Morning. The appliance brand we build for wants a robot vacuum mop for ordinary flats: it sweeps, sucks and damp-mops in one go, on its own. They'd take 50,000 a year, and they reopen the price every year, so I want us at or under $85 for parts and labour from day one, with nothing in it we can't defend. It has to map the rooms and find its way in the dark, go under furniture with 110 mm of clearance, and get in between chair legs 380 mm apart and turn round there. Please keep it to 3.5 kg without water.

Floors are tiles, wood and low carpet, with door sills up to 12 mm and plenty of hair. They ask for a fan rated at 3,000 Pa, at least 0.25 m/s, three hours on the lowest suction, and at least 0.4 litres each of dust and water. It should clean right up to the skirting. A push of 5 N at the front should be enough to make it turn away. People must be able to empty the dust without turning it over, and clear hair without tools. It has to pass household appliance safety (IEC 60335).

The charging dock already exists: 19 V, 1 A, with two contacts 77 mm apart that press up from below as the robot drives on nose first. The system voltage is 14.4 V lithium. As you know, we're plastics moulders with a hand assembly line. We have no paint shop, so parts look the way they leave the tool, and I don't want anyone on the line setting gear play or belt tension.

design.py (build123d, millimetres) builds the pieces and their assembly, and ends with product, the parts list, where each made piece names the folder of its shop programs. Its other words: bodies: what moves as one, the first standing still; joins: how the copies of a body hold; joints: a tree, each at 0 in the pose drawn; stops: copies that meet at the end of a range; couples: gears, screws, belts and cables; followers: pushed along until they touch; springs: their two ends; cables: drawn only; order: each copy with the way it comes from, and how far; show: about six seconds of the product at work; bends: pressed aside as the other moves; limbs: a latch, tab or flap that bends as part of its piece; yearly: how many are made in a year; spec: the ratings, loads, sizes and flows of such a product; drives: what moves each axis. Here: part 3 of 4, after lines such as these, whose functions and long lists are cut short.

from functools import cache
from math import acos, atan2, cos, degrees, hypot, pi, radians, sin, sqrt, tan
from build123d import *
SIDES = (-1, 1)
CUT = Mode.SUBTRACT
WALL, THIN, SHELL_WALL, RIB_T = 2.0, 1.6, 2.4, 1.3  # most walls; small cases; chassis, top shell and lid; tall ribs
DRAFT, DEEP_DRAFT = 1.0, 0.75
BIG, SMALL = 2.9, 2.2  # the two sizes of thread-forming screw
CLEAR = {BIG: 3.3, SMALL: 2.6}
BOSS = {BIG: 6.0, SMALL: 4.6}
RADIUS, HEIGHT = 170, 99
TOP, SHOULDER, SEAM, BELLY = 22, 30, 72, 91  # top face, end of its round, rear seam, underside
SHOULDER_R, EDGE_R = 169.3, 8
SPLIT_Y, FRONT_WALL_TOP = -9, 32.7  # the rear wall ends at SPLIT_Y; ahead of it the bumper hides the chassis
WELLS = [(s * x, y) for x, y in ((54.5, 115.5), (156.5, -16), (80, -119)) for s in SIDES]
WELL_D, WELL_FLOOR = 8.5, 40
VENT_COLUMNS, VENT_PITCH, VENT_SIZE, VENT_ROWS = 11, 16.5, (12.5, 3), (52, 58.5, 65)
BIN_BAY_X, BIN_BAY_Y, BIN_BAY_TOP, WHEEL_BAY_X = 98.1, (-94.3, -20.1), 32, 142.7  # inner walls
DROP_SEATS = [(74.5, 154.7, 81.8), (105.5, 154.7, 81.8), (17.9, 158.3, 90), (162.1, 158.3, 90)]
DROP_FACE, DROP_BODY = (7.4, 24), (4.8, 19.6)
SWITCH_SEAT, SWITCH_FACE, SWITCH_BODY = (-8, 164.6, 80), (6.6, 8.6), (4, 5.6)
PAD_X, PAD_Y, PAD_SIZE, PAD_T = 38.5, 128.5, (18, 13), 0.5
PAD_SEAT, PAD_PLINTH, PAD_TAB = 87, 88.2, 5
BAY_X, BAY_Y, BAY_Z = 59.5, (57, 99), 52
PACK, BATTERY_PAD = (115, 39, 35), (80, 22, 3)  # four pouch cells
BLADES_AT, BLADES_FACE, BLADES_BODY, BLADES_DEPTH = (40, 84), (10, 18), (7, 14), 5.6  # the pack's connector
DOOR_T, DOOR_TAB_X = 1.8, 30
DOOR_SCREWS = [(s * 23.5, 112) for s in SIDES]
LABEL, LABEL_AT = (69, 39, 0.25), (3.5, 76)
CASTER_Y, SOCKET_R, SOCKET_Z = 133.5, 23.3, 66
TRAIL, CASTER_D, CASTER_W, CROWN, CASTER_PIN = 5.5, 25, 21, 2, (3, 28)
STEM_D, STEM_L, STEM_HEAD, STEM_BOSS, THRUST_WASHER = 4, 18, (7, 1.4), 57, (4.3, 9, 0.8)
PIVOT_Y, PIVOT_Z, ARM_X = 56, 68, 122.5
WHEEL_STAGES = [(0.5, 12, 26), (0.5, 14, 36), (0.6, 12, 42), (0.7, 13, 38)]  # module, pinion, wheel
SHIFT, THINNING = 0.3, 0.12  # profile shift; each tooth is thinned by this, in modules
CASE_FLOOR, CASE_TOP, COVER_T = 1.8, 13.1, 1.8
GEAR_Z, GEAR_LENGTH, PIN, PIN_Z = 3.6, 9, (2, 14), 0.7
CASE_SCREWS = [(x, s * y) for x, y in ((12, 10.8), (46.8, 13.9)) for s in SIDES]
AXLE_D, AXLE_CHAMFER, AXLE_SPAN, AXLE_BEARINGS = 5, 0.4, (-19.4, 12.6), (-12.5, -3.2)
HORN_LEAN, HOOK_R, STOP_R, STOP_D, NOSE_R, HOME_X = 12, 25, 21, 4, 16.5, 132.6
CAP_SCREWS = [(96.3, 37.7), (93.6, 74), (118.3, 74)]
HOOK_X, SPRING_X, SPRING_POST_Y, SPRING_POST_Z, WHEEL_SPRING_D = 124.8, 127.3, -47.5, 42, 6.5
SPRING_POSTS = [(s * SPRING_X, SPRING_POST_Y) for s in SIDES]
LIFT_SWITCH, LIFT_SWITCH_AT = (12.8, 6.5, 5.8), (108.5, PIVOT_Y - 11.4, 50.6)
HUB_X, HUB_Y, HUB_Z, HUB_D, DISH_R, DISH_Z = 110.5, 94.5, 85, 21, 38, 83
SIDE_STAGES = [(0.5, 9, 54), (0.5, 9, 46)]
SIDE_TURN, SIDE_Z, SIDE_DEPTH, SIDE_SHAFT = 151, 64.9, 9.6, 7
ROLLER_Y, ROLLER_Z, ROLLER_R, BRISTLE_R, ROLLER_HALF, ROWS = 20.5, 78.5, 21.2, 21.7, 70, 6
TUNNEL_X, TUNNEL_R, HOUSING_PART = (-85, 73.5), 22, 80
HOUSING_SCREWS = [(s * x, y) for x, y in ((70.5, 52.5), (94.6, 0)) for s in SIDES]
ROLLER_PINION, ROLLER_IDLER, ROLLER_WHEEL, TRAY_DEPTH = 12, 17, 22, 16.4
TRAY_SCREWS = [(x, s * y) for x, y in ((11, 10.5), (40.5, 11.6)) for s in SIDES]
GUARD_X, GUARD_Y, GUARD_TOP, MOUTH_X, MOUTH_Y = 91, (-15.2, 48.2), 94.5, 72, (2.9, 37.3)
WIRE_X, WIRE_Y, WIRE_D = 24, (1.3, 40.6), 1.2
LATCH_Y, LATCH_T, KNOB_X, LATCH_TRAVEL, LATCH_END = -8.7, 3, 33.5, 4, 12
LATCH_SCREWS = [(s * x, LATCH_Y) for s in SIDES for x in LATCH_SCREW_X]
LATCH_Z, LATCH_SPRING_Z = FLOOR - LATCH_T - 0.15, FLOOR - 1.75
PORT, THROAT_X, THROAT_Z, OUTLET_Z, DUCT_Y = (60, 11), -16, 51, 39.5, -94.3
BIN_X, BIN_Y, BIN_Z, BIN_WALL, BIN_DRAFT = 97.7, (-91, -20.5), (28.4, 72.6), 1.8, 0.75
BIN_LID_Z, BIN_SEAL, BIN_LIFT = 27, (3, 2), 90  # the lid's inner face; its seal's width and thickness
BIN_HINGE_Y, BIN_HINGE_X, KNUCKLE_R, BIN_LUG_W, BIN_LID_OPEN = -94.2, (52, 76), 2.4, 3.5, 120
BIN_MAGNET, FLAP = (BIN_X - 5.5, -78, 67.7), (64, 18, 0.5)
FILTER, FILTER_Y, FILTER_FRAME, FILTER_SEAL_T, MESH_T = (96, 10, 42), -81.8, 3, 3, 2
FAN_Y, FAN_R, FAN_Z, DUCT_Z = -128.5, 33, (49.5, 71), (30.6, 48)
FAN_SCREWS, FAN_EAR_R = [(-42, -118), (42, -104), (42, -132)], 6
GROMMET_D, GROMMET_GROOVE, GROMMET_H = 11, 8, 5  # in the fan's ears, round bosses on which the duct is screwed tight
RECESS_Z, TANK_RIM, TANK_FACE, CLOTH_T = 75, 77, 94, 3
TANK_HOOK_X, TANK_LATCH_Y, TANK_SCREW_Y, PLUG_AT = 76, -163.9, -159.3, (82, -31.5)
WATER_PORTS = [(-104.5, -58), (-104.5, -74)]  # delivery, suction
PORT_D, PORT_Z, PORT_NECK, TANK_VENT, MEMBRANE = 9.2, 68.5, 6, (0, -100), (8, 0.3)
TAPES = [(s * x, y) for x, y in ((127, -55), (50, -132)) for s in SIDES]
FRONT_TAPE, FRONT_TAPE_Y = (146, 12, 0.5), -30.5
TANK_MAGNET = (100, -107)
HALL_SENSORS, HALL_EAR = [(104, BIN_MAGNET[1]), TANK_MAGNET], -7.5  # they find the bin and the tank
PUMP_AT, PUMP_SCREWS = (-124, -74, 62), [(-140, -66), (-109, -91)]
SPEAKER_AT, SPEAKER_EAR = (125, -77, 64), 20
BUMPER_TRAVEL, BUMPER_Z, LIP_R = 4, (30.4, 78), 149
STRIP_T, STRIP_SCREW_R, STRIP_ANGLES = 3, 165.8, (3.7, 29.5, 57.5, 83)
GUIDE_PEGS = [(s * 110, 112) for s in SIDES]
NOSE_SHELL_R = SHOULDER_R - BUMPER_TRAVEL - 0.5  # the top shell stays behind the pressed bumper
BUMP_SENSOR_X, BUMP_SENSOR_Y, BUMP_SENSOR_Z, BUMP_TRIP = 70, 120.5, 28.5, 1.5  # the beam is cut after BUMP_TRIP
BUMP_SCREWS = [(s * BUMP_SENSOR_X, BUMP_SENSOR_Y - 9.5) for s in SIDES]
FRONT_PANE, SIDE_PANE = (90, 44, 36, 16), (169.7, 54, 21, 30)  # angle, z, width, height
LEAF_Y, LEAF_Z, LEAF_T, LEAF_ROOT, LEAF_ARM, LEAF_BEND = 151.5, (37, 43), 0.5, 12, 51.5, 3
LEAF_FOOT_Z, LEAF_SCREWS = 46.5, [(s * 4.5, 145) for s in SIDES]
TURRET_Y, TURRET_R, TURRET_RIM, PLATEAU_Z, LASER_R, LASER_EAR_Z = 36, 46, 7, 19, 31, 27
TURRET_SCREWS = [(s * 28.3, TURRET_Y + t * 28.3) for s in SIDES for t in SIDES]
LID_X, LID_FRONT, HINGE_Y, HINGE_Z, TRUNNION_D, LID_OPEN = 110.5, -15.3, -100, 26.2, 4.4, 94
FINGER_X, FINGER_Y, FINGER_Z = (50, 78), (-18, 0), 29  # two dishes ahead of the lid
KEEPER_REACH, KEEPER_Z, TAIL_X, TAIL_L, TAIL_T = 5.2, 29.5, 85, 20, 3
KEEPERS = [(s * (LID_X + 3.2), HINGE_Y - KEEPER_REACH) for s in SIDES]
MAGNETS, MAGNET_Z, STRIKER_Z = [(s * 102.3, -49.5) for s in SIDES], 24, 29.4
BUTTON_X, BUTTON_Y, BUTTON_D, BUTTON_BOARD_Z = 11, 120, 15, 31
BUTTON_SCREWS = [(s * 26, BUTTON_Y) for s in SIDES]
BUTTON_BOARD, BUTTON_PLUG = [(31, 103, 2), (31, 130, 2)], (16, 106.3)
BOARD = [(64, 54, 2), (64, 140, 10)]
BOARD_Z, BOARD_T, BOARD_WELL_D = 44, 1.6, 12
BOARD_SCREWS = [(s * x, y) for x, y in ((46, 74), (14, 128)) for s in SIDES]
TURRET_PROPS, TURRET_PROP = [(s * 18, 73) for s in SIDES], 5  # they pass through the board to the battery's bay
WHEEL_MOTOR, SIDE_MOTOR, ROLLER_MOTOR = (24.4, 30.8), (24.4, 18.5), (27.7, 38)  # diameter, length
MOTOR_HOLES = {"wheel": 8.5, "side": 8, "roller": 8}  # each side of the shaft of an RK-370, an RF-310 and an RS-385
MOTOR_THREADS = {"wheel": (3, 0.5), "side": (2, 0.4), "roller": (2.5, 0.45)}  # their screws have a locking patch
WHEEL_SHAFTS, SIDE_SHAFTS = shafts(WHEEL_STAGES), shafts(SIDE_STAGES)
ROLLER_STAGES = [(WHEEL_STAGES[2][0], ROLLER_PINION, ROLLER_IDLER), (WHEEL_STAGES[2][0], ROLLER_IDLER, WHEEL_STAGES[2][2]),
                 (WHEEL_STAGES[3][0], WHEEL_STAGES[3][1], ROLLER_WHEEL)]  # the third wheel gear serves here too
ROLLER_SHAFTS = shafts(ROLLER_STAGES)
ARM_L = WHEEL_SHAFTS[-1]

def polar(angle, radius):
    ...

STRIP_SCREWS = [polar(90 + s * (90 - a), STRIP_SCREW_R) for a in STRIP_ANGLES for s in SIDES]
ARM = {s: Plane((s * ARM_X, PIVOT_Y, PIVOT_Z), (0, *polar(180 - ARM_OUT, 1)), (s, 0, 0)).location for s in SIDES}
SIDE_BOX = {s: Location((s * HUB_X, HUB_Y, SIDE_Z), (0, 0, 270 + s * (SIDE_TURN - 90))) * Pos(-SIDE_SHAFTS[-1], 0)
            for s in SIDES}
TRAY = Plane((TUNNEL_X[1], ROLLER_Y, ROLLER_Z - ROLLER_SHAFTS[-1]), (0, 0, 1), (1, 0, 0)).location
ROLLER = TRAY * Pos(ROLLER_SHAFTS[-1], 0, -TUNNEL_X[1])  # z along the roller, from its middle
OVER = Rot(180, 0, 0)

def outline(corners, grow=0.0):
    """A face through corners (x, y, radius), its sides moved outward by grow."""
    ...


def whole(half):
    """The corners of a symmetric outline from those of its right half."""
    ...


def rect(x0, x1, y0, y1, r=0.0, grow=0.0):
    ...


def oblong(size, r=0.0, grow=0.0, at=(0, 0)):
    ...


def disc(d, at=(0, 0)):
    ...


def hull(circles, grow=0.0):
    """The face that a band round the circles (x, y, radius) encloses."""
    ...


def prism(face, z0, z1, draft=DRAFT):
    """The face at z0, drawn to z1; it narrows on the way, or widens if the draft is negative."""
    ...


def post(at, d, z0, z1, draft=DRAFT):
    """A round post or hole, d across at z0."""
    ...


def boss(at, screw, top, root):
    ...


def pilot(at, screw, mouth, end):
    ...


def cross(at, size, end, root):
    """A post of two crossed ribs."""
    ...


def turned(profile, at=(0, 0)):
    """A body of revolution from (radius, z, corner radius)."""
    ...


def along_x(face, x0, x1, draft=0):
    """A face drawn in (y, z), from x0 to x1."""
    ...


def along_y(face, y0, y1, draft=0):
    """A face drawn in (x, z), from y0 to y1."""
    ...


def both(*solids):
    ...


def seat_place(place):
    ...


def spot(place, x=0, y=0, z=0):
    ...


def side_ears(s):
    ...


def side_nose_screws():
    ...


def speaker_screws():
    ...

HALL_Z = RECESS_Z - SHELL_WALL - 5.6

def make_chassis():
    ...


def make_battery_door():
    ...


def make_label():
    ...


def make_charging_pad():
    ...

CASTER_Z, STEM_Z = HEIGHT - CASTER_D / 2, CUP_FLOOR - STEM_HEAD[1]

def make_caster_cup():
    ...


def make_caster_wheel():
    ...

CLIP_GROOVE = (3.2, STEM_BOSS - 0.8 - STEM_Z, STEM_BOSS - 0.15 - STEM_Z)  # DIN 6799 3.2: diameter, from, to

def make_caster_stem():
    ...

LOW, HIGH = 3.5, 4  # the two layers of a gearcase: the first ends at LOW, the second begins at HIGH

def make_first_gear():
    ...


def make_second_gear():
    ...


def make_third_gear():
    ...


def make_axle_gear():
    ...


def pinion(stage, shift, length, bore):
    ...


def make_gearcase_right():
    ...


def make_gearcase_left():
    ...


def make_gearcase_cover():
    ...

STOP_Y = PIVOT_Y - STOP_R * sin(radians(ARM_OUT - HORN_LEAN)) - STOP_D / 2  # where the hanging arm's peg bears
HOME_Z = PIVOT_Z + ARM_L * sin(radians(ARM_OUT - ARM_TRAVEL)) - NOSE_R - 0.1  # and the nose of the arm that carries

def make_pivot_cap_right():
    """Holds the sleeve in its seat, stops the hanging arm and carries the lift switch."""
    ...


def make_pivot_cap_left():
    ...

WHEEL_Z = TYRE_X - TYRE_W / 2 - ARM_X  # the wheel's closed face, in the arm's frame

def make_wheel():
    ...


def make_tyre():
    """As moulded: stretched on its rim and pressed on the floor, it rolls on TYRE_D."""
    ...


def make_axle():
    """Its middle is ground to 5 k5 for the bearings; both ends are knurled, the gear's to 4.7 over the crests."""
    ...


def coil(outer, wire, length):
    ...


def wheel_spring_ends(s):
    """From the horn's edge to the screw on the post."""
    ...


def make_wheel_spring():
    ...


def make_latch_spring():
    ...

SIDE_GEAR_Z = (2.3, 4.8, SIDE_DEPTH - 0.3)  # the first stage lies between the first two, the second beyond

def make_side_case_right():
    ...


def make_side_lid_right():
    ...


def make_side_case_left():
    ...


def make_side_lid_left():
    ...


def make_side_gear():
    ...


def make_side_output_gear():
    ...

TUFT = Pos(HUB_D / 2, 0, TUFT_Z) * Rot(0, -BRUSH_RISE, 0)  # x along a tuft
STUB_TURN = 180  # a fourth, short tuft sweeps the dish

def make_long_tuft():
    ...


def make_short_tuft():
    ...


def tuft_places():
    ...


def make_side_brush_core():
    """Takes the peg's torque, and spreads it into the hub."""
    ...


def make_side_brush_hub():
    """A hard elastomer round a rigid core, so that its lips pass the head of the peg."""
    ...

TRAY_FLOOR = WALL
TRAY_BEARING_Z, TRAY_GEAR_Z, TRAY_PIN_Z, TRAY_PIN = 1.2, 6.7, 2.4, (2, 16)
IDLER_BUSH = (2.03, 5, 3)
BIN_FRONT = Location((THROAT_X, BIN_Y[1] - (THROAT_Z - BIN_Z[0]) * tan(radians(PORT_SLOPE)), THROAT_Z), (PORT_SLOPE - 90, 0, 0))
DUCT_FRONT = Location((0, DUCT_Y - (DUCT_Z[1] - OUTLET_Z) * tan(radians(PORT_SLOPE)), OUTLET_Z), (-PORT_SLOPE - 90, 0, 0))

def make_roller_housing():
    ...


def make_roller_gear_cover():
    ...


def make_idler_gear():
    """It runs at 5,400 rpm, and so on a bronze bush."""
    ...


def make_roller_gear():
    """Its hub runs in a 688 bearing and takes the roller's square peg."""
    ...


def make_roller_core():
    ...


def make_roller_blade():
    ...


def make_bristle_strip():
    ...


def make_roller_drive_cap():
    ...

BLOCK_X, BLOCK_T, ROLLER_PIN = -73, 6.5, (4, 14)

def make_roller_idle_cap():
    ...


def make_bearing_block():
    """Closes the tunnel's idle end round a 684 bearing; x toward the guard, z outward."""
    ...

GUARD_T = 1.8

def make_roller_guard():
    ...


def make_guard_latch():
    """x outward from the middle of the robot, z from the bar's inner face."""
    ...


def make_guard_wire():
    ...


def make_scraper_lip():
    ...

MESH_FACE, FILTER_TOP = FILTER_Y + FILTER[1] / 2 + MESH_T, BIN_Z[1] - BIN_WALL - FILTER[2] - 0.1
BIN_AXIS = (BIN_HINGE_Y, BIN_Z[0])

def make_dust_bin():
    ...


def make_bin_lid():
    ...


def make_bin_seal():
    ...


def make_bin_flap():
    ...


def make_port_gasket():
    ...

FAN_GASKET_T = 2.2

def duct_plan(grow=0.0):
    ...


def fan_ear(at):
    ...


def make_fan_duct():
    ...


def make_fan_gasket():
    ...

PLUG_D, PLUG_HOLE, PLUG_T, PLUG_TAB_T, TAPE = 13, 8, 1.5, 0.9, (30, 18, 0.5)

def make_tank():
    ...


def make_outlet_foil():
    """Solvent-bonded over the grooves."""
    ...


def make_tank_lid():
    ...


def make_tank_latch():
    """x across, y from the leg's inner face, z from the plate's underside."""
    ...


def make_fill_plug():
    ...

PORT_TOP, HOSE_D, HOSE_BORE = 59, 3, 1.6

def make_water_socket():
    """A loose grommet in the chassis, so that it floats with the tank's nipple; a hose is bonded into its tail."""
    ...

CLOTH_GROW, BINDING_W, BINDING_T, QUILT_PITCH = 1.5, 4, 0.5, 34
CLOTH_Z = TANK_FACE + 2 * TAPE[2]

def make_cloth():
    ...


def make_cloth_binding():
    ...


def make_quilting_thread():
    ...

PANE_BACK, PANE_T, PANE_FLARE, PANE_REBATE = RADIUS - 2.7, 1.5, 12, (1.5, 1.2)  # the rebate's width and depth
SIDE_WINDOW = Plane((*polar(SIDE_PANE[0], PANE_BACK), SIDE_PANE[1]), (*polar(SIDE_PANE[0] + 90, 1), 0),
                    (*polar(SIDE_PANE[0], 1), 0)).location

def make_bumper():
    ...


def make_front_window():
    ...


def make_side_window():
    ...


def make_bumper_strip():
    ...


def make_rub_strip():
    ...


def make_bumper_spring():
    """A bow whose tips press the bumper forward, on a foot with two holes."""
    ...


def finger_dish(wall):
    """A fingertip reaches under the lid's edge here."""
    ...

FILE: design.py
@cache
def shell_body(inset):
    def dome(r):
        return turned([(0, TOP + inset), (r - inset - 0.1, TOP + inset, EDGE_R - inset),
                       (r + RADIUS - SHOULDER_R - inset, SEAM + inset), (0, SEAM + inset)])

    step = [(200, SHOULDER), (200, TOP - 1), (SPLIT_Y + 2 - inset, TOP - 1), (SPLIT_Y + 2.5 - inset, SHOULDER)]
    with BuildPart() as body:
        add(dome(SHOULDER_R))
        add(along_x(outline(step), -200, 200), mode=CUT)
        add(dome(NOSE_SHELL_R))
        add(post((0, TURRET_Y), 2 * (TURRET_R + 3 - inset), TOP + inset, PLATEAU_Z + inset, 35))
        if not inset:
            add(both(finger_dish(0)), mode=CUT)
            add(along_x(outline([(SPLIT_Y + 2.5, SHOULDER), (SPLIT_Y + 0.4, SEAM + 1), (200, SEAM + 1), (200, SHOULDER)]),
                        -200, 200),
                mode=CUT)
    return body.part


def vent_rods():
    return [along_y(oblong(VENT_SIZE, 1.2, 0, ((k - (VENT_COLUMNS - 1) / 2) * VENT_PITCH, z)), -RADIUS - 4, -135, 0.5)
            for k in range(VENT_COLUMNS) for z in VENT_ROWS]


LID_BARREL = HINGE_Z - TOP
SHELL_RIBS = [*[((1.2, 99), (s * 119.5, -62.8)) for s in SIDES], *[((41, 1.2), (s * 99.4, LID_FRONT + 1.3)) for s in SIDES],
              *[((2 * TAIL_X - 3, 1.2), (0, y)) for y in (-110, -130)]]


def lid_outline(behind=0.0, grow=0.0):
    return outline(whole([(LID_X, LID_FRONT, 8), (LID_X, HINGE_Y - behind, 0)]), grow)


def make_top_shell():
    under = TOP + SHELL_WALL
    bosses = [*[(at, BIG, WELL_FLOOR - WALL) for at in WELLS], *[(at, SMALL, BUTTON_BOARD_Z) for at in BUTTON_SCREWS],
              *[(at, SMALL, KEEPER_Z) for at in KEEPERS],
              *[(at, SMALL, BUMP_SENSOR_Z) for at in BUMP_SCREWS]]
    with BuildPart() as shell:
        add(shell_body(0))
        add(shell_body(SHELL_WALL), mode=CUT)
        add(vent_rods(), mode=CUT)
        add(both(finger_dish(WALL) - finger_dish(0)))
        add([boss(at, screw, top, under - 1) for at, screw, top in bosses])
        add([post(at, BOSS[BIG] + 0.6, LASER_EAR_Z, PLATEAU_Z + 1, -0.6) for at in TURRET_SCREWS])
        # pegs guide the bumper; posts carry the robot on its arms, and keep the lift switches on their pins
        add([post(at, 4, BUMPER_Z[0] + WALL + 0.1, under - 1, -0.5) for at in GUIDE_PEGS])
        add([prism(oblong((RIB_T, 10), at=at), BUMPER_Z[0] - 0.2, under - 1, -DRAFT) for at in GUIDE_PEGS])
        add(both(*cross((HOME_X, PIVOT_Y - ARM_L), (5, 9), HOME_Z, under - 1),
                 *cross(LIFT_SWITCH_AT, (5, 4), LIFT_SWITCH_AT[2] - LIFT_SWITCH[2] - 0.2, under - 1)))
        # the turret stands on two posts, and on a deep rib between the finger dishes, whose floors lie on the chassis
        add([rib for at in TURRET_PROPS
             for rib in cross(at, (TURRET_PROP, TURRET_PROP), BAY_Z - SHELL_WALL - 0.1, PLATEAU_Z + 1)])
        add(prism(oblong((2 * FINGER_X[0] - 1, 1.2), at=(0, LID_FRONT + 1.3)), under + 9, under - 1, -DRAFT))
        add(both(prism(rect(FINGER_X[0] + 1.2, FINGER_X[1] - 1.2, FINGER_Y[0], LID_FRONT + 2, 1), FINGER_Z, FINGER_Z + WALL)))
        # saddles for the lid's trunnions
        add(both(prism(rect(LID_X + 0.5, LID_X + 2.9, HINGE_Y - KEEPER_REACH, HINGE_Y + 8), KEEPER_Z, under - 1, -DRAFT)))
        add(both(prism(rect(LID_X - 1, LID_X + 6, HINGE_Y - TRUNNION_D / 2 - 0.1, HINGE_Y + TRUNNION_D / 2 + 0.1),
                       HINGE_Z - TRUNNION_D / 2 - 0.1, KEEPER_Z + 1, -DRAFT)),
            mode=CUT)
        add([prism(oblong(size, at=at), under + 3.6, under - 1, -DRAFT) for size, at in SHELL_RIBS])
        add([pilot(at, screw, top, under - 1) for at, screw, top in bosses], mode=CUT)
        add(prism(lid_outline(LID_BARREL + 0.2, 0.3), TOP, under + 0.5, -DRAFT), mode=CUT)
        add([post((0, TURRET_Y), 2 * LASER_R + 4, PLATEAU_Z, under, -DRAFT),
             *[post(at, CLEAR[BIG], PLATEAU_Z, LASER_EAR_Z, -0.5) for at in TURRET_SCREWS],
             *[post((s * BUTTON_X, BUTTON_Y), BUTTON_D + 0.5, TOP, under, -DRAFT) for s in SIDES]], mode=CUT)
    return shell.part


def make_top_lid():
    """Covers the dust bin."""
    under = TOP + SHELL_WALL
    cheek = [(HINGE_Y - 0.5, TOP + 1), (HINGE_Y - 0.5, HINGE_Z), (HINGE_Y + 5, HINGE_Z), (HINGE_Y + 22, under - 0.1),
             (HINGE_Y + 22, TOP + 1)]
    tail = [(TAIL_X, HINGE_Y - 0.2), (TAIL_X, HINGE_Y - TAIL_L, 2), (LID_X - 0.2, HINGE_Y - TAIL_L, 5),
            (LID_X - 0.2, HINGE_Y - 0.2)]
    with BuildPart() as lid:
        add(prism(lid_outline(0.3), under, TOP))
        with BuildSketch(Plane.YZ) as barrel:
            with Locations((HINGE_Y, HINGE_Z)):
                Circle(LID_BARREL)
                Rectangle(2 * LID_BARREL, 2 * LID_BARREL, align=Align.MAX, mode=Mode.INTERSECT)
        extrude(amount=LID_X, both=True)
        add(both(along_x(disc(TRUNNION_D, (HINGE_Y, HINGE_Z)), LID_X - 3, LID_X + 3.5),
                 along_x(outline(cheek), LID_X - 3, LID_X - 0.1)))
        # two tails swing down inside, and stop the open lid on the walls beside the bin
        add(both(*[prism(outline(tail), HINGE_Z, HINGE_Z + s * TAIL_T / 2) for s in SIDES]))
        add(both(*[along_x(outline(cheek), x, x + THIN) for x in (BIN_BAY_X + 0.5, BIN_BAY_X + 5)]))
        add([post(at, 8.6, under, MAGNET_Z + 2.8) for at in MAGNETS])
        add([post(at, 6.08, MAGNET_Z, MAGNET_Z + 3, 0) for at in MAGNETS], mode=CUT)
        add([prism(oblong((1.2, 60), at=(x, sum(BIN_Y) / 2)), under, BIN_LID_Z - BIN_WALL - 0.1) for x in (-78, -35, 35, 78)])
    return lid.part


def make_hinge_keeper():
    """Closes a saddle over its trunnion; a tongue in the saddle's slot keeps it from turning."""
    with BuildPart() as keeper:
        add(prism(rect(-2.6, 2.6, -2.8, KEEPER_REACH + 4.5, 1), 0, WALL))
        add(prism(oblong((4.6, TRUNNION_D), at=(0, KEEPER_REACH)), 0, HINGE_Z + TRUNNION_D / 2 + 0.15 - KEEPER_Z))
        Hole(CLEAR[SMALL] / 2)
    return keeper.part


def make_turret_cover():
    with BuildPart() as cover:
        add(turned([(0, 0), (TURRET_R - 0.2, 0, 2.5), (TURRET_R, TURRET_RIM), (TURRET_R - WALL, TURRET_RIM),
                    (TURRET_R - WALL - 0.2, WALL, 0.8), (0, WALL)]))
        pillars = [(x, y - TURRET_Y) for x, y in TURRET_SCREWS]
        add([boss(at, BIG, PLATEAU_Z, 1) for at in pillars])
        add([pilot(at, BIG, PLATEAU_Z, WALL) for at in pillars], mode=CUT)
    return cover.part


KEY_STROKE_Z = BUTTON_BOARD_Z - 5.2  # just clear of the switches


def make_keypad():
    """Two keys on a mat, whose skirt stands on the button board."""
    under, size = TOP + SHELL_WALL, (2 * BUTTON_X + BUTTON_D + 6, BUTTON_D + 4)
    with BuildPart() as keypad:
        add(prism(oblong(size, 6), under, BUTTON_BOARD_Z))
        add(prism(oblong(size, 6, -1.6), BUTTON_BOARD_Z, under + 0.8), mode=CUT)
        add([turned([(0, TOP - 0.8), (BUTTON_D / 2 - 0.1, TOP - 0.5, 0.8), (BUTTON_D / 2, under), (0, under)], (s * BUTTON_X, 0))
             for s in SIDES])
        add([post((s * BUTTON_X, 0), 3.5, under + 0.5, KEY_STROKE_Z) for s in SIDES])
    return keypad.part


# ---------------------------------------------------------------- circuit boards

def board(half, holes):
    with BuildPart() as plate:
        with BuildSketch():
            add(outline(whole(half)))
            for at, d in holes:
                add(disc(d, at), mode=CUT)
        extrude(amount=BOARD_T)
    return plate.part


MAIN_BOARD_HOLES = [*[(at, 2.7) for at in BOARD_SCREWS], *[(at, BOARD_WELL_D) for at in WELLS[:2]],
                    *[(at, TURRET_PROP + 2) for at in TURRET_PROPS]]
BUTTON_BOARD_HOLES = [(at, 2.7) for at in BUTTON_SCREWS]


def make_main_board():
    return board(BOARD, MAIN_BOARD_HOLES)


def make_button_board():
    return board(BUTTON_BOARD, BUTTON_BOARD_HOLES)


# ---------------------------------------------------------------- bought parts, to their catalogue sizes

PAN_HEADS = {2: (4, 1.6), 2.5: (5, 2.1), 3: (5.6, 2.4)}


@cache
def screw(d, length, tapping=True):
    head, high, tip = (1.9 * d, 0.83 * d, 0.8 * d) if tapping else (*PAN_HEADS[d], 0.3)
    with BuildPart() as part:
        add(turned([(0, -length), (0.1 * d if tapping else d / 2 - tip, -length), (d / 2, tip - length),
                    (d / 2, 0), (head / 2, 0),
                    (head / 2, 0.5 * high), (0.33 * head, high), (0, high)]))
        add([prism(oblong(size), high, 0.45 * high, 0) for size in ((d, 0.25 * d), (0.25 * d, d))], mode=CUT)
    return part.part


@cache
def ring(bore, outside, width):
    return coil(outside, (outside - bore) / 2, width)


@cache
def dowel(d, length):
    with BuildPart() as pin:
        Cylinder(d / 2, length, align=(Align.CENTER, Align.CENTER, Align.MIN))
        chamfer(pin.edges().filter_by(GeomType.CIRCLE), min(d, length) / 10)
    return pin.part


def make_stem_clip():
    with BuildPart() as clip:
        with BuildSketch():
            Circle(3.5)
            Circle(CLIP_GROOVE[0] / 2, mode=CUT)
            with Locations((3, 0)):
                Rectangle(6, 2.7, mode=CUT)
        extrude(amount=0.6)
    return clip.part


def motor_can(kind, d, length, boss_d, shaft, tail=0.0):
    """The face lies at z = 0, with two tapped holes."""
    with BuildPart() as can:
        add(turned([(0, 0), (d / 2, 0, 0.8), (d / 2, -length, 0.5), (0, -length)]))
        add(post((0, 0), boss_d, 0, 1.5, 0))
        add([prism(oblong((2.4, 0.5), at=(0, s * (d / 2 - 3))), -length, -length - 2, 0) for s in SIDES])
        if tail:
            add(post((0, 0), d - 0.4, -length - 1, -length - 1 - tail, 0))
        add([post((0, 0), shaft + 0.1, 2, -length - 5, 0), post((0, 0), d - 8.9, -5, -length + 3, 0),
             *[post((0, s * MOTOR_HOLES[kind]), MOTOR_THREADS[kind][0], 0, -4, 0) for s in SIDES]], mode=CUT)
    return can.part


def motor_rotor(d, length, shaft, out, magnet=0.0):
    with BuildPart() as rotor:
        add([post((0, 0), shaft, out, -length - (6 if magnet else 0), 0), post((0, 0), d - 9.5, -5.2, -length + 3.2, 0)])
        if magnet:
            add(post((0, 0), magnet, -length - 3.5, -length - 6, 0))
    return rotor.part


def blades(play=0.0):
    return [prism(oblong((5, 0.6), 0, play, (0, 2.5 * k)), 0, 7 + play, 0) for k in range(-2, 3)]


def make_battery():
    with BuildPart() as pack:
        Box(*PACK, align=(Align.CENTER, Align.CENTER, Align.MIN))
        fillet(pack.edges().filter_by(Axis.X), 6)
        at = (BLADES_AT[0], BLADES_AT[1] - sum(BAY_Y) / 2)
        add([prism(oblong(BLADES_FACE, 1.8, 0.5, at), 0, 1.2, 0), *[blade.moved(Pos(*at)) for blade in blades(0.3)]], mode=CUT)
        add(prism(oblong((14, 20), 2, at=(BATTERY_PAD[0] / 2 + 9, 0)), PACK[2], PACK[2] + 0.3, 0))  # its pull tab, folded down
    return pack.part


def make_battery_pad():
    with BuildPart() as pad:
        with BuildSketch():
            RectangleRounded(*BATTERY_PAD[:2], 2)
        extrude(amount=BATTERY_PAD[2])
    return pad.part

def snap_in(face, body, depth):
    """A unit that snaps into the belly from outside: flange on z = 0, a barb at each end."""
    with BuildPart() as unit:
        add([prism(oblong(face, 1.8), 0, 1, 5), prism(oblong(body), 0, -depth, 0)])
        side, under = body[1] / 2, -SHELL_WALL - 0.05
        barb = outline([(side, under), (side + 0.65, under), (side, under - 2.5)])
        add([along_x(barb, -1.5, 1.5).moved(Rot(0, 0, turn)) for turn in (0, 180)])
    return unit.part


def make_battery_connector():
    """The pack plugs itself on as it is pushed home."""
    with BuildPart() as connector:
        add([snap_in(BLADES_FACE, BLADES_BODY, BLADES_DEPTH), *blades()])
    return connector.part


def make_drop_sensor():
    with BuildPart() as sensor:
        add(snap_in(DROP_FACE, DROP_BODY, 9))
        add([prism(oblong((4.4, long), 1, at=(0, y)), 1, 0.4, 10) for y, long in ((-3.5, 12), (7, 5.5))], mode=CUT)
    return sensor.part


def make_power_switch():
    with BuildPart() as switch:
        add(snap_in(SWITCH_FACE, SWITCH_BODY, 7))
        add(prism(oblong((4, 3), 0.5, at=(0, 1.2)), 1, 3))
    return switch.part


PLUNGER_STROKE = 0.8


def plunger_plan(grow=0.0, back=0.0):
    reach = STOP_Y - LIFT_SWITCH_AT[1] + 0.08
    return outline(whole([(5, reach), (5, 1.6 + back), (5.6, 1.6 + back), (5.6, 0.8 - back / 2)]), grow)


def make_lift_switch():
    long, wide, high = LIFT_SWITCH
    with BuildPart() as switch:
        add(prism(oblong((long, wide)), 0, -high, 0))
        add(prism(plunger_plan(0.05, PLUNGER_STROKE - 0.05), -1.35, 1.35 - high, 0), mode=CUT)
        add([post((s * 3.25, -1.5), 2, 0, -high, 0) for s in SIDES], mode=CUT)
    return switch.part


def make_lift_plunger():
    with BuildPart() as plunger:
        add(prism(plunger_plan(), -1.4, 1.4 - LIFT_SWITCH[2], 0))
    return plunger.part


def make_bump_sensor():
    """A light barrier whose beam runs along x through the origin, on a foot with a screw hole."""
    screw_y = BUMP_SCREWS[0][1] - BUMP_SENSOR_Y
    with BuildPart() as sensor:
        add(prism(outline(whole([(5, -5.5), (5, 3), (2, 3), (2, -3)])), 0, 7, 0))
        add(prism(rect(-3, 3, screw_y - 3, -5.5), 0, WALL, 0))
        add(post((0, screw_y), CLEAR[SMALL], 0, WALL, 0), mode=CUT)
    return sensor.part


def make_hall_sensor():
    with BuildPart() as sensor:
        add([prism(oblong((6, 7), 1), -1.5, 5.4, 0), prism(rect(-2.5, 2.5, HALL_EAR - 2.5, 0, 1), -1.5, 0, 0)])
        add(post((0, HALL_EAR), CLEAR[SMALL], -1.5, 0, 0), mode=CUT)
    return sensor.part


def make_dock_receiver():
    with BuildPart() as receiver:
        Box(22, 5, 8, align=(Align.CENTER, Align.MAX, Align.CENTER))
    return receiver.part


WALL_SENSOR = (8, 16, 4)


def make_wall_sensor():
    with BuildPart() as sensor:
        Box(*WALL_SENSOR, align=(Align.CENTER, Align.CENTER, Align.MAX))
    return sensor.part


def make_speaker():
    with BuildPart() as speaker:
        add(turned([(0, -3), (6, -3), (14, -5), (16, -5), (16, 0), (9, 3), (9, 6), (0, 6)]))
        add(prism(hull([(0, s * SPEAKER_EAR, 3.5) for s in SIDES]), 0, -1.5, 0))
        add([post((0, s * SPEAKER_EAR), CLEAR[BIG], 0, -2, 0) for s in SIDES], mode=CUT)
    return speaker.part


PUMP_NIPPLES = [(0, y - PUMP_AT[1]) for _, y in WATER_PORTS]


def make_pump():
    ears = [(x - PUMP_AT[0], y - PUMP_AT[1]) for x, y in PUMP_SCREWS]
    with BuildPart() as pump:
        add([along_y(oblong((21, 20), 4), -3, 22), along_y(disc(17), -3, -25)])
        add([prism(hull([(x, y, 3.4), (0, y, 3.4)]), 0, 2, 0) for x, y in ears])
        add([post(at, HOSE_BORE + 0.4, -8, -13, 0) for at in PUMP_NIPPLES])
        add([along_y(disc(14), 12, 20), along_y(disc(2.1), -10, 22), *[post(at, CLEAR[BIG], 0, 2, 0) for at in ears]], mode=CUT)
    return pump.part


def make_pump_rotor():
    with BuildPart() as rotor:
        add([along_y(disc(2), -9.8, 21.5), along_y(disc(6), 12.2, 19.8)])
        add([along_y(disc(4.4, polar(120 * k, 4.4)), 12.2, 19.8) for k in range(3)])
    return rotor.part


def make_fan():
    z0, z1 = FAN_Z
    at = (0, FAN_Y)
    with BuildPart() as fan:
        add([prism(face, z0, z0 + WALL, 0) for face in (duct_plan(), *map(fan_ear, FAN_SCREWS))])
        add([post(at, 2 * FAN_R, z0, z1, 0), prism(rect(12, FAN_R, FAN_Y - 32, FAN_Y), z0 + WALL, z1 - 4, 0)])
        add([post(at, 2 * FAN_R - 3, z0 + WALL, z1 - 6, 0), post(at, 30, z0, z1 - 6, 0), post(at, 3.1, z0, z1 - 1, 0),
             prism(rect(13.5, FAN_R - 1.5, FAN_Y - 33, FAN_Y), z0 + WALL + 1.5, z1 - 6, 0),
             *[post(hole, GROMMET_GROOVE, z0, z0 + WALL, 0) for hole in FAN_SCREWS]], mode=CUT)
    return fan.part


def make_fan_grommet():
    with BuildPart() as grommet:
        add(ring(BOSS[BIG], GROMMET_D, GROMMET_H))
        add(ring(GROMMET_GROOVE, GROMMET_D + 1, WALL).moved(Pos(0, 0, (GROMMET_H - WALL) / 2)), mode=CUT)
    return grommet.part


def make_impeller():
    z0, z1 = FAN_Z[0] + WALL + 0.3, FAN_Z[1] - 6.2
    with BuildPart() as impeller:
        add(turned([(0, z0 + 4), (4, z0 + 4), (11, z1 - 3), (26, z1 - 1.2), (26, z1), (1.5, z1),
                    (1.5, FAN_Z[1] - 1.2), (0, FAN_Z[1] - 1.2)]))
        with PolarLocations(18, 9):
            add(prism(oblong((17, 1)), z0, z1 - 0.5, 0).moved(Rot(0, 0, 42)))
    return impeller.part


LASER_Z = (3.5, 24.5, 35)  # the head's top, the base's face and its back


def make_laser_base():
    _, face, back = LASER_Z
    ears = [(x, y - TURRET_Y) for x, y in TURRET_SCREWS]
    with BuildPart() as base:
        add([post((0, 0), 2 * LASER_R + 2, face, back, 0), prism(hull([(0, 0, 14), (-44, 0, 12)]), face, back, 0),
             post((-44, 0), 20, back, back + 10, 0)])
        add([prism(hull([(x, y, 3.5), (x * 0.7, y * 0.7, 5)]), LASER_EAR_Z, LASER_EAR_Z + WALL, 0) for x, y in ears])
        add([*[post(at, CLEAR[BIG], face, back, 0) for at in ears],
             turned([(0, face), (12.6, face), (12.6, face + 5), (14.6, face + 5), (14.6, face + 8), (0, face + 8)])], mode=CUT)
    return base.part


def make_laser_head():
    top, face, _ = LASER_Z
    with BuildPart() as head:
        add(turned([(0, top), (LASER_R - 1, top, 2), (LASER_R, face - 0.3), (12.5, face - 0.3),
                    (12.5, face + 5.1), (14.5, face + 5.1),
                    (14.5, face + 7.9), (0, face + 7.9)]))
        add([along_y(disc(d, (x, 13)), LASER_R - 9, LASER_R + 1) for x, d in ((-11, 6), (9, 9))], mode=CUT)
    return head.part


def make_tape(size):
    with BuildPart() as tape:
        Box(*size, align=(Align.CENTER, Align.CENTER, Align.MIN))
    return tape.part


def filter_frame(y0, y1):
    return along_y(oblong(FILTER[::2]), y0, y1) - along_y(oblong(FILTER[::2], 0, -FILTER_FRAME), y0, y1)


def make_hepa_filter():
    wide, deep, high = FILTER
    reach, tall = wide // 2 - FILTER_FRAME, high / 2 - FILTER_FRAME
    pleats = [(x, (deep / 2 - 1) * (-1) ** k) for k, x in enumerate(range(-reach, reach + 1, 3))]
    with BuildPart() as cassette:
        add(filter_frame(-deep / 2, deep / 2))
        add(prism(outline([(x, y + 0.6) for x, y in pleats] + [(x, y - 0.6) for x, y in pleats[::-1]]), -tall, tall, 0))
    return cassette.part


def make_filter_seal():
    with BuildPart() as seal:
        add(filter_frame(-FILTER[1] / 2 - FILTER_SEAL_T, -FILTER[1] / 2))
    return seal.part


def make_mesh_filter():
    wide, _, high = FILTER
    with BuildPart() as mesh:
        add(along_y(oblong((wide, high)), 0, MESH_T))
        add([along_y(oblong((28, high - 2 * FILTER_FRAME), at=(31 * k, 0)), 0.3, MESH_T) for k in (-1, 0, 1)], mode=CUT)
    return mesh.part


# ---------------------------------------------------------------- assembly

HERE = Location()
CASTER = Pos(0, CASTER_Y)
CASTER_AXLE = Location((0, CASTER_Y + TRAIL, CASTER_Z), (0, 90, 0))
ARMS, SIDE_BOXES = [ARM[s] for s in SIDES], [SIDE_BOX[s] for s in SIDES]
BRUSH_GEAR_TURN = {-1: 0, 1: -360 / SIDE_STAGES[1][2]}
BRUSH_GEARS = [SIDE_BOX[s] * Pos(SIDE_SHAFTS[2], 0) * Rot(0, 0, BRUSH_GEAR_TURN[s]) for s in SIDES]
BRUSHES = [gear * Pos(0, 0, HUB_Z - SIDE_Z) * Rot(0, 0, turn) for gear, turn in zip(BRUSH_GEARS, (-90, 0))]
ROW_PLACES = [ROLLER * Rot(0, 0, 360 * k / ROWS) * Rot(0, 90, 0) * Rot(0, 0, 180) for k in range(ROWS)]
BLOCK = ROLLER * Pos(0, 0, BLOCK_X) * OVER
TRAY_TOP = TRAY_GEAR_Z + GEAR_LENGTH
FILTERS = Location((0, FILTER_Y, FILTER_TOP + FILTER[2] / 2), (-BIN_DRAFT, 0, 0))  # they lean with the bin's wall
FACE_DOWN = Rot(0, 180, 0)
FLAP_PLACE = BIN_FRONT * OVER * Pos(0, -PORT[1] / 2 - 1, BIN_WALL)  # y down the wall, z inward


def along(start, end):
    return Plane(start, z_dir=Vector(end) - Vector(start)).location


if __name__ == "__main__":
    usual, long, small = screw(BIG, 9.5), screw(BIG, 19), screw(SMALL, 6.5)
    m2, m2_5, m3 = screw(2, 4, False), screw(2.5, 5, False), screw(3, 5, False)
    pin, hinge_pin, small_washer = dowel(*PIN), dowel(PIN[0], BIN_HINGE_X[1] - BIN_HINGE_X[0]), ring(2.7, 6, 0.5)
    wheel_motor, wheel_rotor = motor_can("wheel", *WHEEL_MOTOR, 6.4, 2, 1.6), motor_rotor(*WHEEL_MOTOR, 2, GEAR_Z + 4.1, 14)
    side_motor, side_rotor = motor_can("side", *SIDE_MOTOR, 6.4, 2), motor_rotor(*SIDE_MOTOR, 2, 5.5)
    wheel_pinion, side_pinion = pinion(WHEEL_STAGES[0], SHIFT, 4, 2), pinion(SIDE_STAGES[0], SHIFT, 3.5, 2)
    first, second, third, axle_gear = make_first_gear(), make_second_gear(), make_third_gear(), make_axle_gear()
    wheel, tyre, axle = make_wheel(), make_tyre(), make_axle()
    case_cover, wheel_spring = make_gearcase_cover(), make_wheel_spring()
    side_gear, output_gear, hub = make_side_gear(), make_side_output_gear(), make_side_brush_hub()
    long_tuft, short_tuft, blade, bristles = make_long_tuft(), make_short_tuft(), make_roller_blade(), make_bristle_strip()
    latch, wire, lip, gasket = make_guard_latch(), make_guard_wire(), make_scraper_lip(), make_port_gasket()
    tape, front_tape, brush_core, hall_sensor = make_tape(TAPE), make_tape(FRONT_TAPE), make_side_brush_core(), make_hall_sensor()
    pad, socket, drop_sensor, keeper = make_charging_pad(), make_water_socket(), make_drop_sensor(), make_hinge_keeper()
    lift_switch, plunger, bump_sensor, grommet = make_lift_switch(), make_lift_plunger(), make_bump_sensor(), make_fan_grommet()

    assembly = Compound(children=[
        HERE * make_chassis(),  # Chassis-1
        HERE * make_battery_door(),  # Battery door-1
        Pos(*LABEL_AT, BELLY) * make_label(),  # Label-1
        *[Pos(*at, BELLY - 0.8) * small for at in DOOR_SCREWS],  # Door screw
        Pos(0, sum(BAY_Y) / 2, BAY_Z) * make_battery(),  # Battery-1
        Pos(*BLADES_AT, BAY_Z) * make_battery_connector(),  # Battery connector-1
        Pos(0, sum(BAY_Y) / 2, BELLY - DOOR_T - BATTERY_PAD[2]) * make_battery_pad(),  # Battery pad-1
        *[Pos(s * PAD_X, PAD_Y, PAD_PLINTH) * pad for s in SIDES],  # Charging pad
        *[seat_place(at) * drop_sensor for at in DROP_SEATS],  # Drop sensor
        seat_place(SWITCH_SEAT) * make_power_switch(),  # Power switch-1
        *[Pos(*at, HALL_Z) * hall_sensor for at in HALL_SENSORS],  # Hall sensor
        *[Pos(x, y + HALL_EAR, HALL_Z - 1.5) * OVER * small for x, y in HALL_SENSORS],  # Hall sensor screw

        CASTER * make_caster_cup(),  # Caster cup-1
        CASTER * Pos(0, 0, STEM_Z) * make_caster_stem(),  # Caster stem-1
        CASTER * Pos(0, 0, STEM_Z + CLIP_GROOVE[1]) * make_stem_clip(),  # Caster clip-1
        CASTER * Pos(0, 0, SOCKET_Z) * ring(*THRUST_WASHER),  # Caster washer-1
        CASTER_AXLE * make_caster_wheel(),  # Caster wheel-1
        CASTER_AXLE * Pos(0, 0, -CASTER_PIN[1] / 2) * dowel(*CASTER_PIN),  # Caster pin-1

        ARM[-1] * make_gearcase_left(),  # Left gearcase-1
        ARM[1] * make_gearcase_right(),  # Right gearcase-1
        *[arm * Pos(0, 0, CASE_TOP) * case_cover for arm in ARMS],  # Gearcase cover
        *[arm * Pos(*at, CASE_TOP + COVER_T - 0.6) * small for arm in ARMS for at in CASE_SCREWS],  # Gearcase screw
        *[arm * wheel_motor for arm in ARMS],  # Wheel motor
        *[arm * wheel_rotor for arm in ARMS],  # Wheel rotor
        *[arm * Pos(0, s * MOTOR_HOLES["wheel"], CASE_FLOOR) * m3 for arm in ARMS for s in SIDES],  # Wheel motor screw
        *[arm * Pos(0, 0, GEAR_Z - 0.2) * wheel_pinion for arm in ARMS],  # Wheel pinion
        *[arm * Pos(x, 0, PIN_Z) * pin for arm in ARMS for x in WHEEL_SHAFTS[1:4]],  # Gear pin
        *[arm * Pos(WHEEL_SHAFTS[1], 0, GEAR_Z) * first for arm in ARMS],  # First gear
        *[arm * Pos(WHEEL_SHAFTS[2], 0, GEAR_Z) * second for arm in ARMS],  # Second gear
        *[arm * Pos(WHEEL_SHAFTS[3], 0, GEAR_Z) * third for arm in ARMS],  # Third gear
        *[arm * Pos(ARM_L, 0, GEAR_Z) * axle_gear for arm in ARMS],  # Axle gear
        *[arm * Pos(ARM_L, 0, AXLE_SPAN[0]) * axle for arm in ARMS],  # Axle
        *[arm * Pos(ARM_L, 0, z) * ring(5, 6.9, 5) for arm in ARMS for z in AXLE_BEARINGS],  # Axle bearing inner
        *[arm * Pos(ARM_L, 0, z) * ring(6.9, 11, 5) for arm in ARMS for z in AXLE_BEARINGS],  # Axle bearing outer
        *[arm * Pos(ARM_L, 0, WHEEL_Z) * wheel for arm in ARMS],  # Wheel
        *[arm * Pos(ARM_L, 0, WHEEL_Z) * tyre for arm in ARMS],  # Tyre
        HERE * make_pivot_cap_left(),  # Left pivot cap-1
        HERE * make_pivot_cap_right(),  # Right pivot cap-1
        *[Pos(s * x, y, PIVOT_Z - WALL) * OVER * usual for s in SIDES for x, y in CAP_SCREWS],  # Pivot cap screw
        *[Pos(s * LIFT_SWITCH_AT[0], *LIFT_SWITCH_AT[1:]) * lift_switch for s in SIDES],  # Lift switch
        *[Pos(s * LIFT_SWITCH_AT[0], *LIFT_SWITCH_AT[1:]) * plunger for s in SIDES],  # Lift plunger
        *[along(*wheel_spring_ends(s)) * wheel_spring for s in SIDES],  # Wheel spring
        *[Pos(*at, SPRING_POST_Z) * OVER * ring(3.2, 7, 0.5) for at in SPRING_POSTS],  # Spring washer
        *[Pos(*at, SPRING_POST_Z - 0.5) * OVER * usual for at in SPRING_POSTS],  # Spring screw

        SIDE_BOX[-1] * make_side_case_left(),  # Left side case-1
        SIDE_BOX[1] * make_side_case_right(),  # Right side case-1
        SIDE_BOX[-1] * make_side_lid_left(),  # Left side lid-1
        SIDE_BOX[1] * make_side_lid_right(),  # Right side lid-1
        *[box * side_motor for box in SIDE_BOXES],  # Side motor
        *[box * side_rotor for box in SIDE_BOXES],  # Side rotor
        *[box * Pos(0, s * MOTOR_HOLES["side"], THIN) * m2 for box in SIDE_BOXES for s in SIDES],  # Side motor screw
        *[box * Pos(0, 0, SIDE_GEAR_Z[0] - 0.4) * side_pinion for box in SIDE_BOXES],  # Side pinion
        *[box * Pos(SIDE_SHAFTS[1], 0, PIN_Z) * pin for box in SIDE_BOXES],  # Side gear pin
        *[box * Pos(SIDE_SHAFTS[1], 0) * side_gear for box in SIDE_BOXES],  # Side gear
        *[place * output_gear for place in BRUSH_GEARS],  # Side output gear
        *[Pos(*at, SIDE_Z) * OVER * long for s in SIDES for at in side_ears(s)],  # Side case screw
        *[Pos(*at, SIDE_Z) * OVER * usual for at in side_nose_screws()],  # Side nose screw
        *[brush * hub for brush in BRUSHES],  # Side brush hub
        *[brush * brush_core for brush in BRUSHES],  # Side brush core
        *[brush * place * long_tuft for brush in BRUSHES for place in tuft_places()],  # Long tuft
        *[brush * Rot(0, 0, STUB_TURN) * TUFT * short_tuft for brush in BRUSHES],  # Short tuft

        HERE * make_roller_housing(),  # Roller housing-1
        *[Pos(*at, HOUSING_PART - WALL) * OVER * usual for at in HOUSING_SCREWS],  # Housing screw
        TRAY * motor_can("roller", *ROLLER_MOTOR, 10, 2.3),  # Roller motor-1
        TRAY * motor_rotor(*ROLLER_MOTOR, 2.3, TRAY_TOP + 0.3),  # Roller rotor-1
        *[TRAY * Pos(0, s * MOTOR_HOLES["roller"], TRAY_FLOOR) * m2_5 for s in SIDES],  # Roller motor screw
        TRAY * Pos(0, 0, TRAY_TOP - LOW - 0.3) * pinion(ROLLER_STAGES[0], 0, 4, 2.3),  # Roller pinion-1
        *[TRAY * Pos(x, 0, TRAY_PIN_Z) * dowel(*TRAY_PIN) for x in ROLLER_SHAFTS[1:3]],  # Roller gear pin
        TRAY * Pos(ROLLER_SHAFTS[1], 0, TRAY_TOP - LOW) * make_idler_gear(),  # Idler gear-1
        TRAY * Pos(ROLLER_SHAFTS[1], 0, TRAY_TOP - LOW) * ring(*IDLER_BUSH),  # Idler bush-1
        TRAY * Pos(ROLLER_SHAFTS[2], 0, TRAY_TOP) * OVER * third,  # Third gear-3
        TRAY * Pos(ROLLER_SHAFTS[3], 0) * make_roller_gear(),  # Roller gear-1
        TRAY * Pos(ROLLER_SHAFTS[3], 0, TRAY_BEARING_Z) * ring(8, 10.6, 5),  # Drive bearing inner-1
        TRAY * Pos(ROLLER_SHAFTS[3], 0, TRAY_BEARING_Z) * ring(10.6, 16, 5),  # Drive bearing outer-1
        TRAY * Pos(0, 0, TRAY_DEPTH) * make_roller_gear_cover(),  # Roller gear cover-1
        *[TRAY * Pos(*at, TRAY_DEPTH + COVER_T - 0.6) * small for at in TRAY_SCREWS],  # Gear cover screw
        ROLLER * make_roller_core(),  # Roller core-1
        *[place * blade for place in ROW_PLACES[::2]],  # Roller blade
        *[place * bristles for place in ROW_PLACES[1::2]],  # Bristle strip
        ROLLER * Pos(0, 0, ROLLER_HALF) * make_roller_drive_cap(),  # Roller drive cap-1
        ROLLER * Pos(0, 0, -ROLLER_HALF) * OVER * make_roller_idle_cap(),  # Roller idle cap-1
        BLOCK * Pos(0, 0, 5.2 - ROLLER_PIN[1]) * dowel(*ROLLER_PIN),  # Roller pin-1
        BLOCK * Pos(0, 0, 1.2) * ring(4, 5.6, 4),  # Idle bearing inner-1
        BLOCK * Pos(0, 0, 1.2) * ring(5.6, 9, 4),  # Idle bearing outer-1
        BLOCK * make_bearing_block(),  # Bearing block-1
        HERE * make_roller_guard(),  # Roller guard-1
        *[Location((0, LATCH_Y, LATCH_Z), (0, 0, turn)) * latch for turn in (180, 0)],  # Guard latch
        Location((-LATCH_END, LATCH_Y, LATCH_SPRING_Z), (0, 90, 0)) * make_latch_spring(),  # Latch spring-1
        *[Pos(*at, LATCH_Z - 0.2) * OVER * small_washer for at in LATCH_SCREWS],  # Latch washer
        *[Pos(*at, LATCH_Z - 0.7) * OVER * small for at in LATCH_SCREWS],  # Latch screw
        *[Pos(s * WIRE_X, WIRE_Y[0], GUARD_TOP + WIRE_D) * wire for s in SIDES],  # Guard wire
        *[Pos(2 * k * WIRE_X, MOUTH_Y[0], GUARD_TOP - GUARD_T) * lip for k in (-1, 0, 1)],  # Scraper lip

        HERE * make_dust_bin(),  # Dust bin-1
        FLAP_PLACE * make_bin_flap(),  # Bin flap-1
        Location(BIN_MAGNET, (0, 90, 0)) * dowel(6, 3),  # Bin magnet-1
        HERE * make_bin_lid(),  # Bin lid-1
        Pos(0, 0, BIN_LID_Z) * make_bin_seal(),  # Bin seal-1
        *[Location((s * BIN_HINGE_X[0], *BIN_AXIS), (0, s * 90, 0)) * hinge_pin for s in SIDES],  # Bin hinge pin
        FILTERS * make_hepa_filter(),  # HEPA filter-1
        FILTERS * make_filter_seal(),  # Filter seal-1
        FILTERS * Pos(0, FILTER[1] / 2) * make_mesh_filter(),  # Mesh filter-1
        BIN_FRONT * gasket,  # Port gasket-1
        DUCT_FRONT * gasket,  # Port gasket-2
        HERE * make_fan_duct(),  # Fan duct-1
        Pos(0, 0, FAN_Z[0] - FAN_GASKET_T) * make_fan_gasket(),  # Fan gasket-1
        HERE * make_fan(),  # Fan-1
        Pos(0, FAN_Y) * make_impeller(),  # Impeller-1
        *[Pos(*at, DUCT_Z[1]) * grommet for at in FAN_SCREWS],  # Fan grommet
        *[Pos(*at, DUCT_Z[1] - WALL) * OVER * usual for at in FAN_SCREWS],  # Fan screw

        HERE * make_tank(),  # Water tank-1
        HERE * make_tank_lid(),  # Tank lid-1
        Pos(*TANK_VENT, TANK_RIM) * dowel(*MEMBRANE),  # Vent membrane-1
        Pos(*TANK_MAGNET, RECESS_Z + 0.2) * dowel(6, 3),  # Tank magnet-1
        Pos(0, 0, TANK_FACE) * make_outlet_foil(),  # Outlet foil-1
        Pos(0, TANK_LATCH_Y, BELLY - 1) * make_tank_latch(),  # Tank latch-1
        Pos(0, TANK_SCREW_Y, BELLY + 0.2) * small,  # Tank latch screw-1
        Pos(*PLUG_AT, TANK_FACE - PLUG_T) * make_fill_plug(),  # Fill plug-1
        *[Pos(*at, TANK_FACE) * tape for at in TAPES],  # Hook tape
        *[Pos(*at, TANK_FACE + TAPE[2]) * tape for at in TAPES],  # Loop tape
        Pos(0, FRONT_TAPE_Y, TANK_FACE) * front_tape,  # Front hook tape-1
        Pos(0, FRONT_TAPE_Y, TANK_FACE + TAPE[2]) * front_tape,  # Front loop tape-1
        Pos(0, 0, CLOTH_Z) * make_cloth(),  # Mop cloth-1
        Pos(0, 0, CLOTH_Z + CLOTH_T - BINDING_T + 0.05) * make_cloth_binding(),  # Cloth binding-1
        Pos(0, 0, CLOTH_Z + CLOTH_T - 0.2) * make_quilting_thread(),  # Quilting thread-1
        *[Pos(*at) * socket for at in WATER_PORTS],  # Water socket
        Pos(*PUMP_AT) * make_pump(),  # Pump-1
        Pos(*PUMP_AT) * make_pump_rotor(),  # Pump rotor-1
        *[Pos(*at, PUMP_AT[2]) * OVER * usual for at in PUMP_SCREWS],  # Pump screw
        Pos(*SPEAKER_AT) * make_speaker(),  # Speaker-1
        *[Pos(*at, SPEAKER_AT[2] - 1.5) * OVER * usual for at in speaker_screws()],  # Speaker screw

        HERE * make_bumper(),  # Bumper-1
        HERE * make_bumper_strip(),  # Bumper strip-1
        *[Pos(*at, BUMPER_Z[1] + STRIP_T - 1.8) * small for at in STRIP_SCREWS],  # Strip screw
        HERE * make_rub_strip(),  # Rub strip-1
        HERE * make_front_window(),  # Front window-1
        SIDE_WINDOW * make_side_window(),  # Side window-1
        Pos(0, PANE_BACK, FRONT_PANE[1]) * make_dock_receiver(),  # Dock receiver-1
        SIDE_WINDOW * make_wall_sensor(),  # Wall sensor-1
        Pos(0, LEAF_Y) * make_bumper_spring(),  # Bumper spring-1
        *[Pos(*at, LEAF_FOOT_Z - LEAF_T) * OVER * small for at in LEAF_SCREWS],  # Bumper spring screw

        Pos(0, 0, BOARD_Z) * FACE_DOWN * make_main_board(),  # Main board-1
        *[Pos(*at, BOARD_Z - BOARD_T) * OVER * small for at in BOARD_SCREWS],  # Board screw

        HERE * make_top_shell(),  # Top shell-1
        *[Pos(*at, WELL_FLOOR) * usual for at in WELLS],  # Shell screw
        HERE * make_top_lid(),  # Top lid-1
        *[Pos(*at, KEEPER_Z) * keeper for at in KEEPERS],  # Hinge keeper
        *[Pos(*at, KEEPER_Z + WALL) * small for at in KEEPERS],  # Hinge screw
        *[Pos(*at, MAGNET_Z) * dowel(6, 3) for at in MAGNETS],  # Lid magnet
        *[Pos(*at, STRIKER_Z) * OVER * usual for at in MAGNETS],  # Striker screw
        Pos(0, TURRET_Y) * make_turret_cover(),  # Turret cover-1
        Pos(0, TURRET_Y) * make_laser_base(),  # Laser base-1
        Pos(0, TURRET_Y) * make_laser_head(),  # Laser head-1
        *[Pos(*at, LASER_EAR_Z + WALL) * long for at in TURRET_SCREWS],  # Laser screw
        Pos(0, BUTTON_Y) * make_keypad(),  # Keypad-1
        Pos(0, 0, BUTTON_BOARD_Z + BOARD_T) * FACE_DOWN * make_button_board(),  # Button board-1
        *[Pos(*at, BUTTON_BOARD_Z + BOARD_T) * small for at in BUTTON_SCREWS],  # Button board screw
        *[Pos(s * BUMP_SENSOR_X, BUMP_SENSOR_Y, BUMP_SENSOR_Z) * bump_sensor for s in SIDES],  # Bump sensor
        *[Pos(*at, BUMP_SENSOR_Z + WALL) * small for at in BUMP_SCREWS],  # Bump sensor screw
    ])


# ---------------------------------------------------------------- product

def copies(name, count, first=1):
    return [f"{name}-{k}" for k in range(first, first + count)]


def of_side(name, k, each=1):
    """The copies of a piece in the left (k = 1) or right (k = 2) unit."""
    return copies(name, each, (k - 1) * each + 1)


def made(material, finish, **more):
    return {"material": material, "finish": finish, **more}


def bought(name, finish, grams, material="ABS", **more):
    return {"bought": name, "finish": finish, "grams": grams, "material": material, **more}


def tapped(kind):
    (d, pitch), y = MOTOR_THREADS[kind], MOTOR_HOLES[kind]
    return [{"male": False, "d": d, "pitch": pitch, "from": [0, s * y, 0], "to": [0, s * y, -4]} for s in SIDES]

def way(place, z=1):
    return [round(b - a, 4) for a, b in zip(spot(place), spot(place, z=z))]


def hinge(name, on, place, **more):
    return {"name": name, "type": "hinge", "on": on, "moves": name, "at": spot(place), "axis": way(place), **more}


def put(names, direction=None, travel=40, **more):
    step = {"put": [names] if isinstance(names, str) else names, **more}
    return {**step, "from": direction, "travel": travel} if direction else step


def meshing(bodies, parts, stages):
    """Each shaft of a train follows the next, from the driven joint back to the motor."""
    return [{"follows": bodies[k], "drive": bodies[k + 1], "ratio": -stages[k][2] / stages[k][1], "between": parts[k:k + 2]}
            for k in reversed(range(len(stages)))]


MATT, GLOSS, GREY, NATURAL = "#232425 plastic", "#0b0b0c plastic", "#b9bab9 plastic", "#ece8dc plastic"
POM, NYLON, BLUE = "acetal (POM)", "PA6-GF30", "#8cc4f0"
OUT, IN = [0, 0, 1], [0, 0, -1]  # from the belly's side, from the top's side
HANDS = [(1, -1, "left", "Left"), (2, 1, "right", "Right")]

MADE = {
    "Chassis": made("ABS", MATT), "Battery door": made("ABS", MATT), "Label": made("PET", "#a9adb1 plastic"),
    "Battery pad": made("foam", "black foam"), "Charging pad": made("brass C260", "nickel"),
    "Caster cup": made("ABS", GLOSS), "Caster wheel": made(POM, MATT),
    "Caster stem": made("cold-heading steel C10C", "zinc steel"),
    "Left gearcase": made(NYLON, GLOSS), "Right gearcase": made(NYLON, GLOSS), "Gearcase cover": made(NYLON, GLOSS),
    "First gear": made(POM, NATURAL), "Second gear": made("PA6", NATURAL), "Third gear": made(POM, NATURAL),
    "Axle gear": made("PA6", NATURAL), "Axle": made("cold-heading steel C10C", "zinc steel"),
    "Wheel": made("ABS", MATT), "Tyre": made("rubber NR", "#303031 rubber"),
    "Left pivot cap": made(POM, MATT), "Right pivot cap": made(POM, MATT), "Wheel spring": made("spring steel", "steel"),
    "Left side case": made(NYLON, MATT), "Right side case": made(NYLON, MATT),
    "Left side lid": made("ABS", MATT), "Right side lid": made("ABS", MATT),
    "Side gear": made("PA6", NATURAL), "Side output gear": made(POM, NATURAL), "Side brush hub": made("TPE", GREY),
    "Side brush core": made("ABS", GREY),
    "Roller housing": made("ABS", MATT), "Roller gear cover": made("ABS", MATT), "Idler gear": made("PA6", NATURAL),
    "Roller gear": made("PA6", NATURAL), "Roller core": made("ABS", MATT), "Roller blade": made("rubber NR", "#c4c5c4 rubber"),
    "Roller drive cap": made("ABS", GREY), "Roller idle cap": made("ABS", GREY), "Bearing block": made("ABS", MATT),
    "Roller guard": made("ABS", MATT), "Guard latch": made(POM, MATT),
    "Latch spring": made("stainless steel 304", "stainless steel"),
    "Guard wire": made("stainless steel 304", "stainless steel"), "Scraper lip": made("rubber EPDM", "#3a3a3b rubber"),
    "Dust bin": made("ABS", "clear"), "Bin lid": made("ABS", "clear"), "Port gasket": made("foam", "black foam"),
    "Bin seal": made("foam", "black foam"), "Bin flap": made("rubber EPDM", "#3a3a3b rubber"),
    "Fan duct": made("ABS", "#8d8d88 plastic"), "Fan gasket": made("foam", "black foam"),
    "Water tank": made("ABS", GLOSS), "Tank lid": made("ABS", GLOSS), "Tank latch": made(POM, MATT),
    "Outlet foil": made("ABS", MATT),
    "Fill plug": made("silicone", "#e6d23c rubber"), "Water socket": made("silicone", "#dfe3e4 rubber"),
    "Mop cloth": made("fabric", BLUE + " fabric"), "Cloth binding": made("fabric", "#9fd0f5 fabric"),
    "Bumper": made("PC-ABS", GLOSS), "Bumper strip": made("ABS", MATT), "Rub strip": made("rubber EPDM", "#2b2b2d rubber"),
    "Front window": made("PC", "#14161c plastic"), "Side window": made("PC", "#14161c plastic"),
    "Bumper spring": made("stainless spring steel 301", "stainless steel", flexible=True),
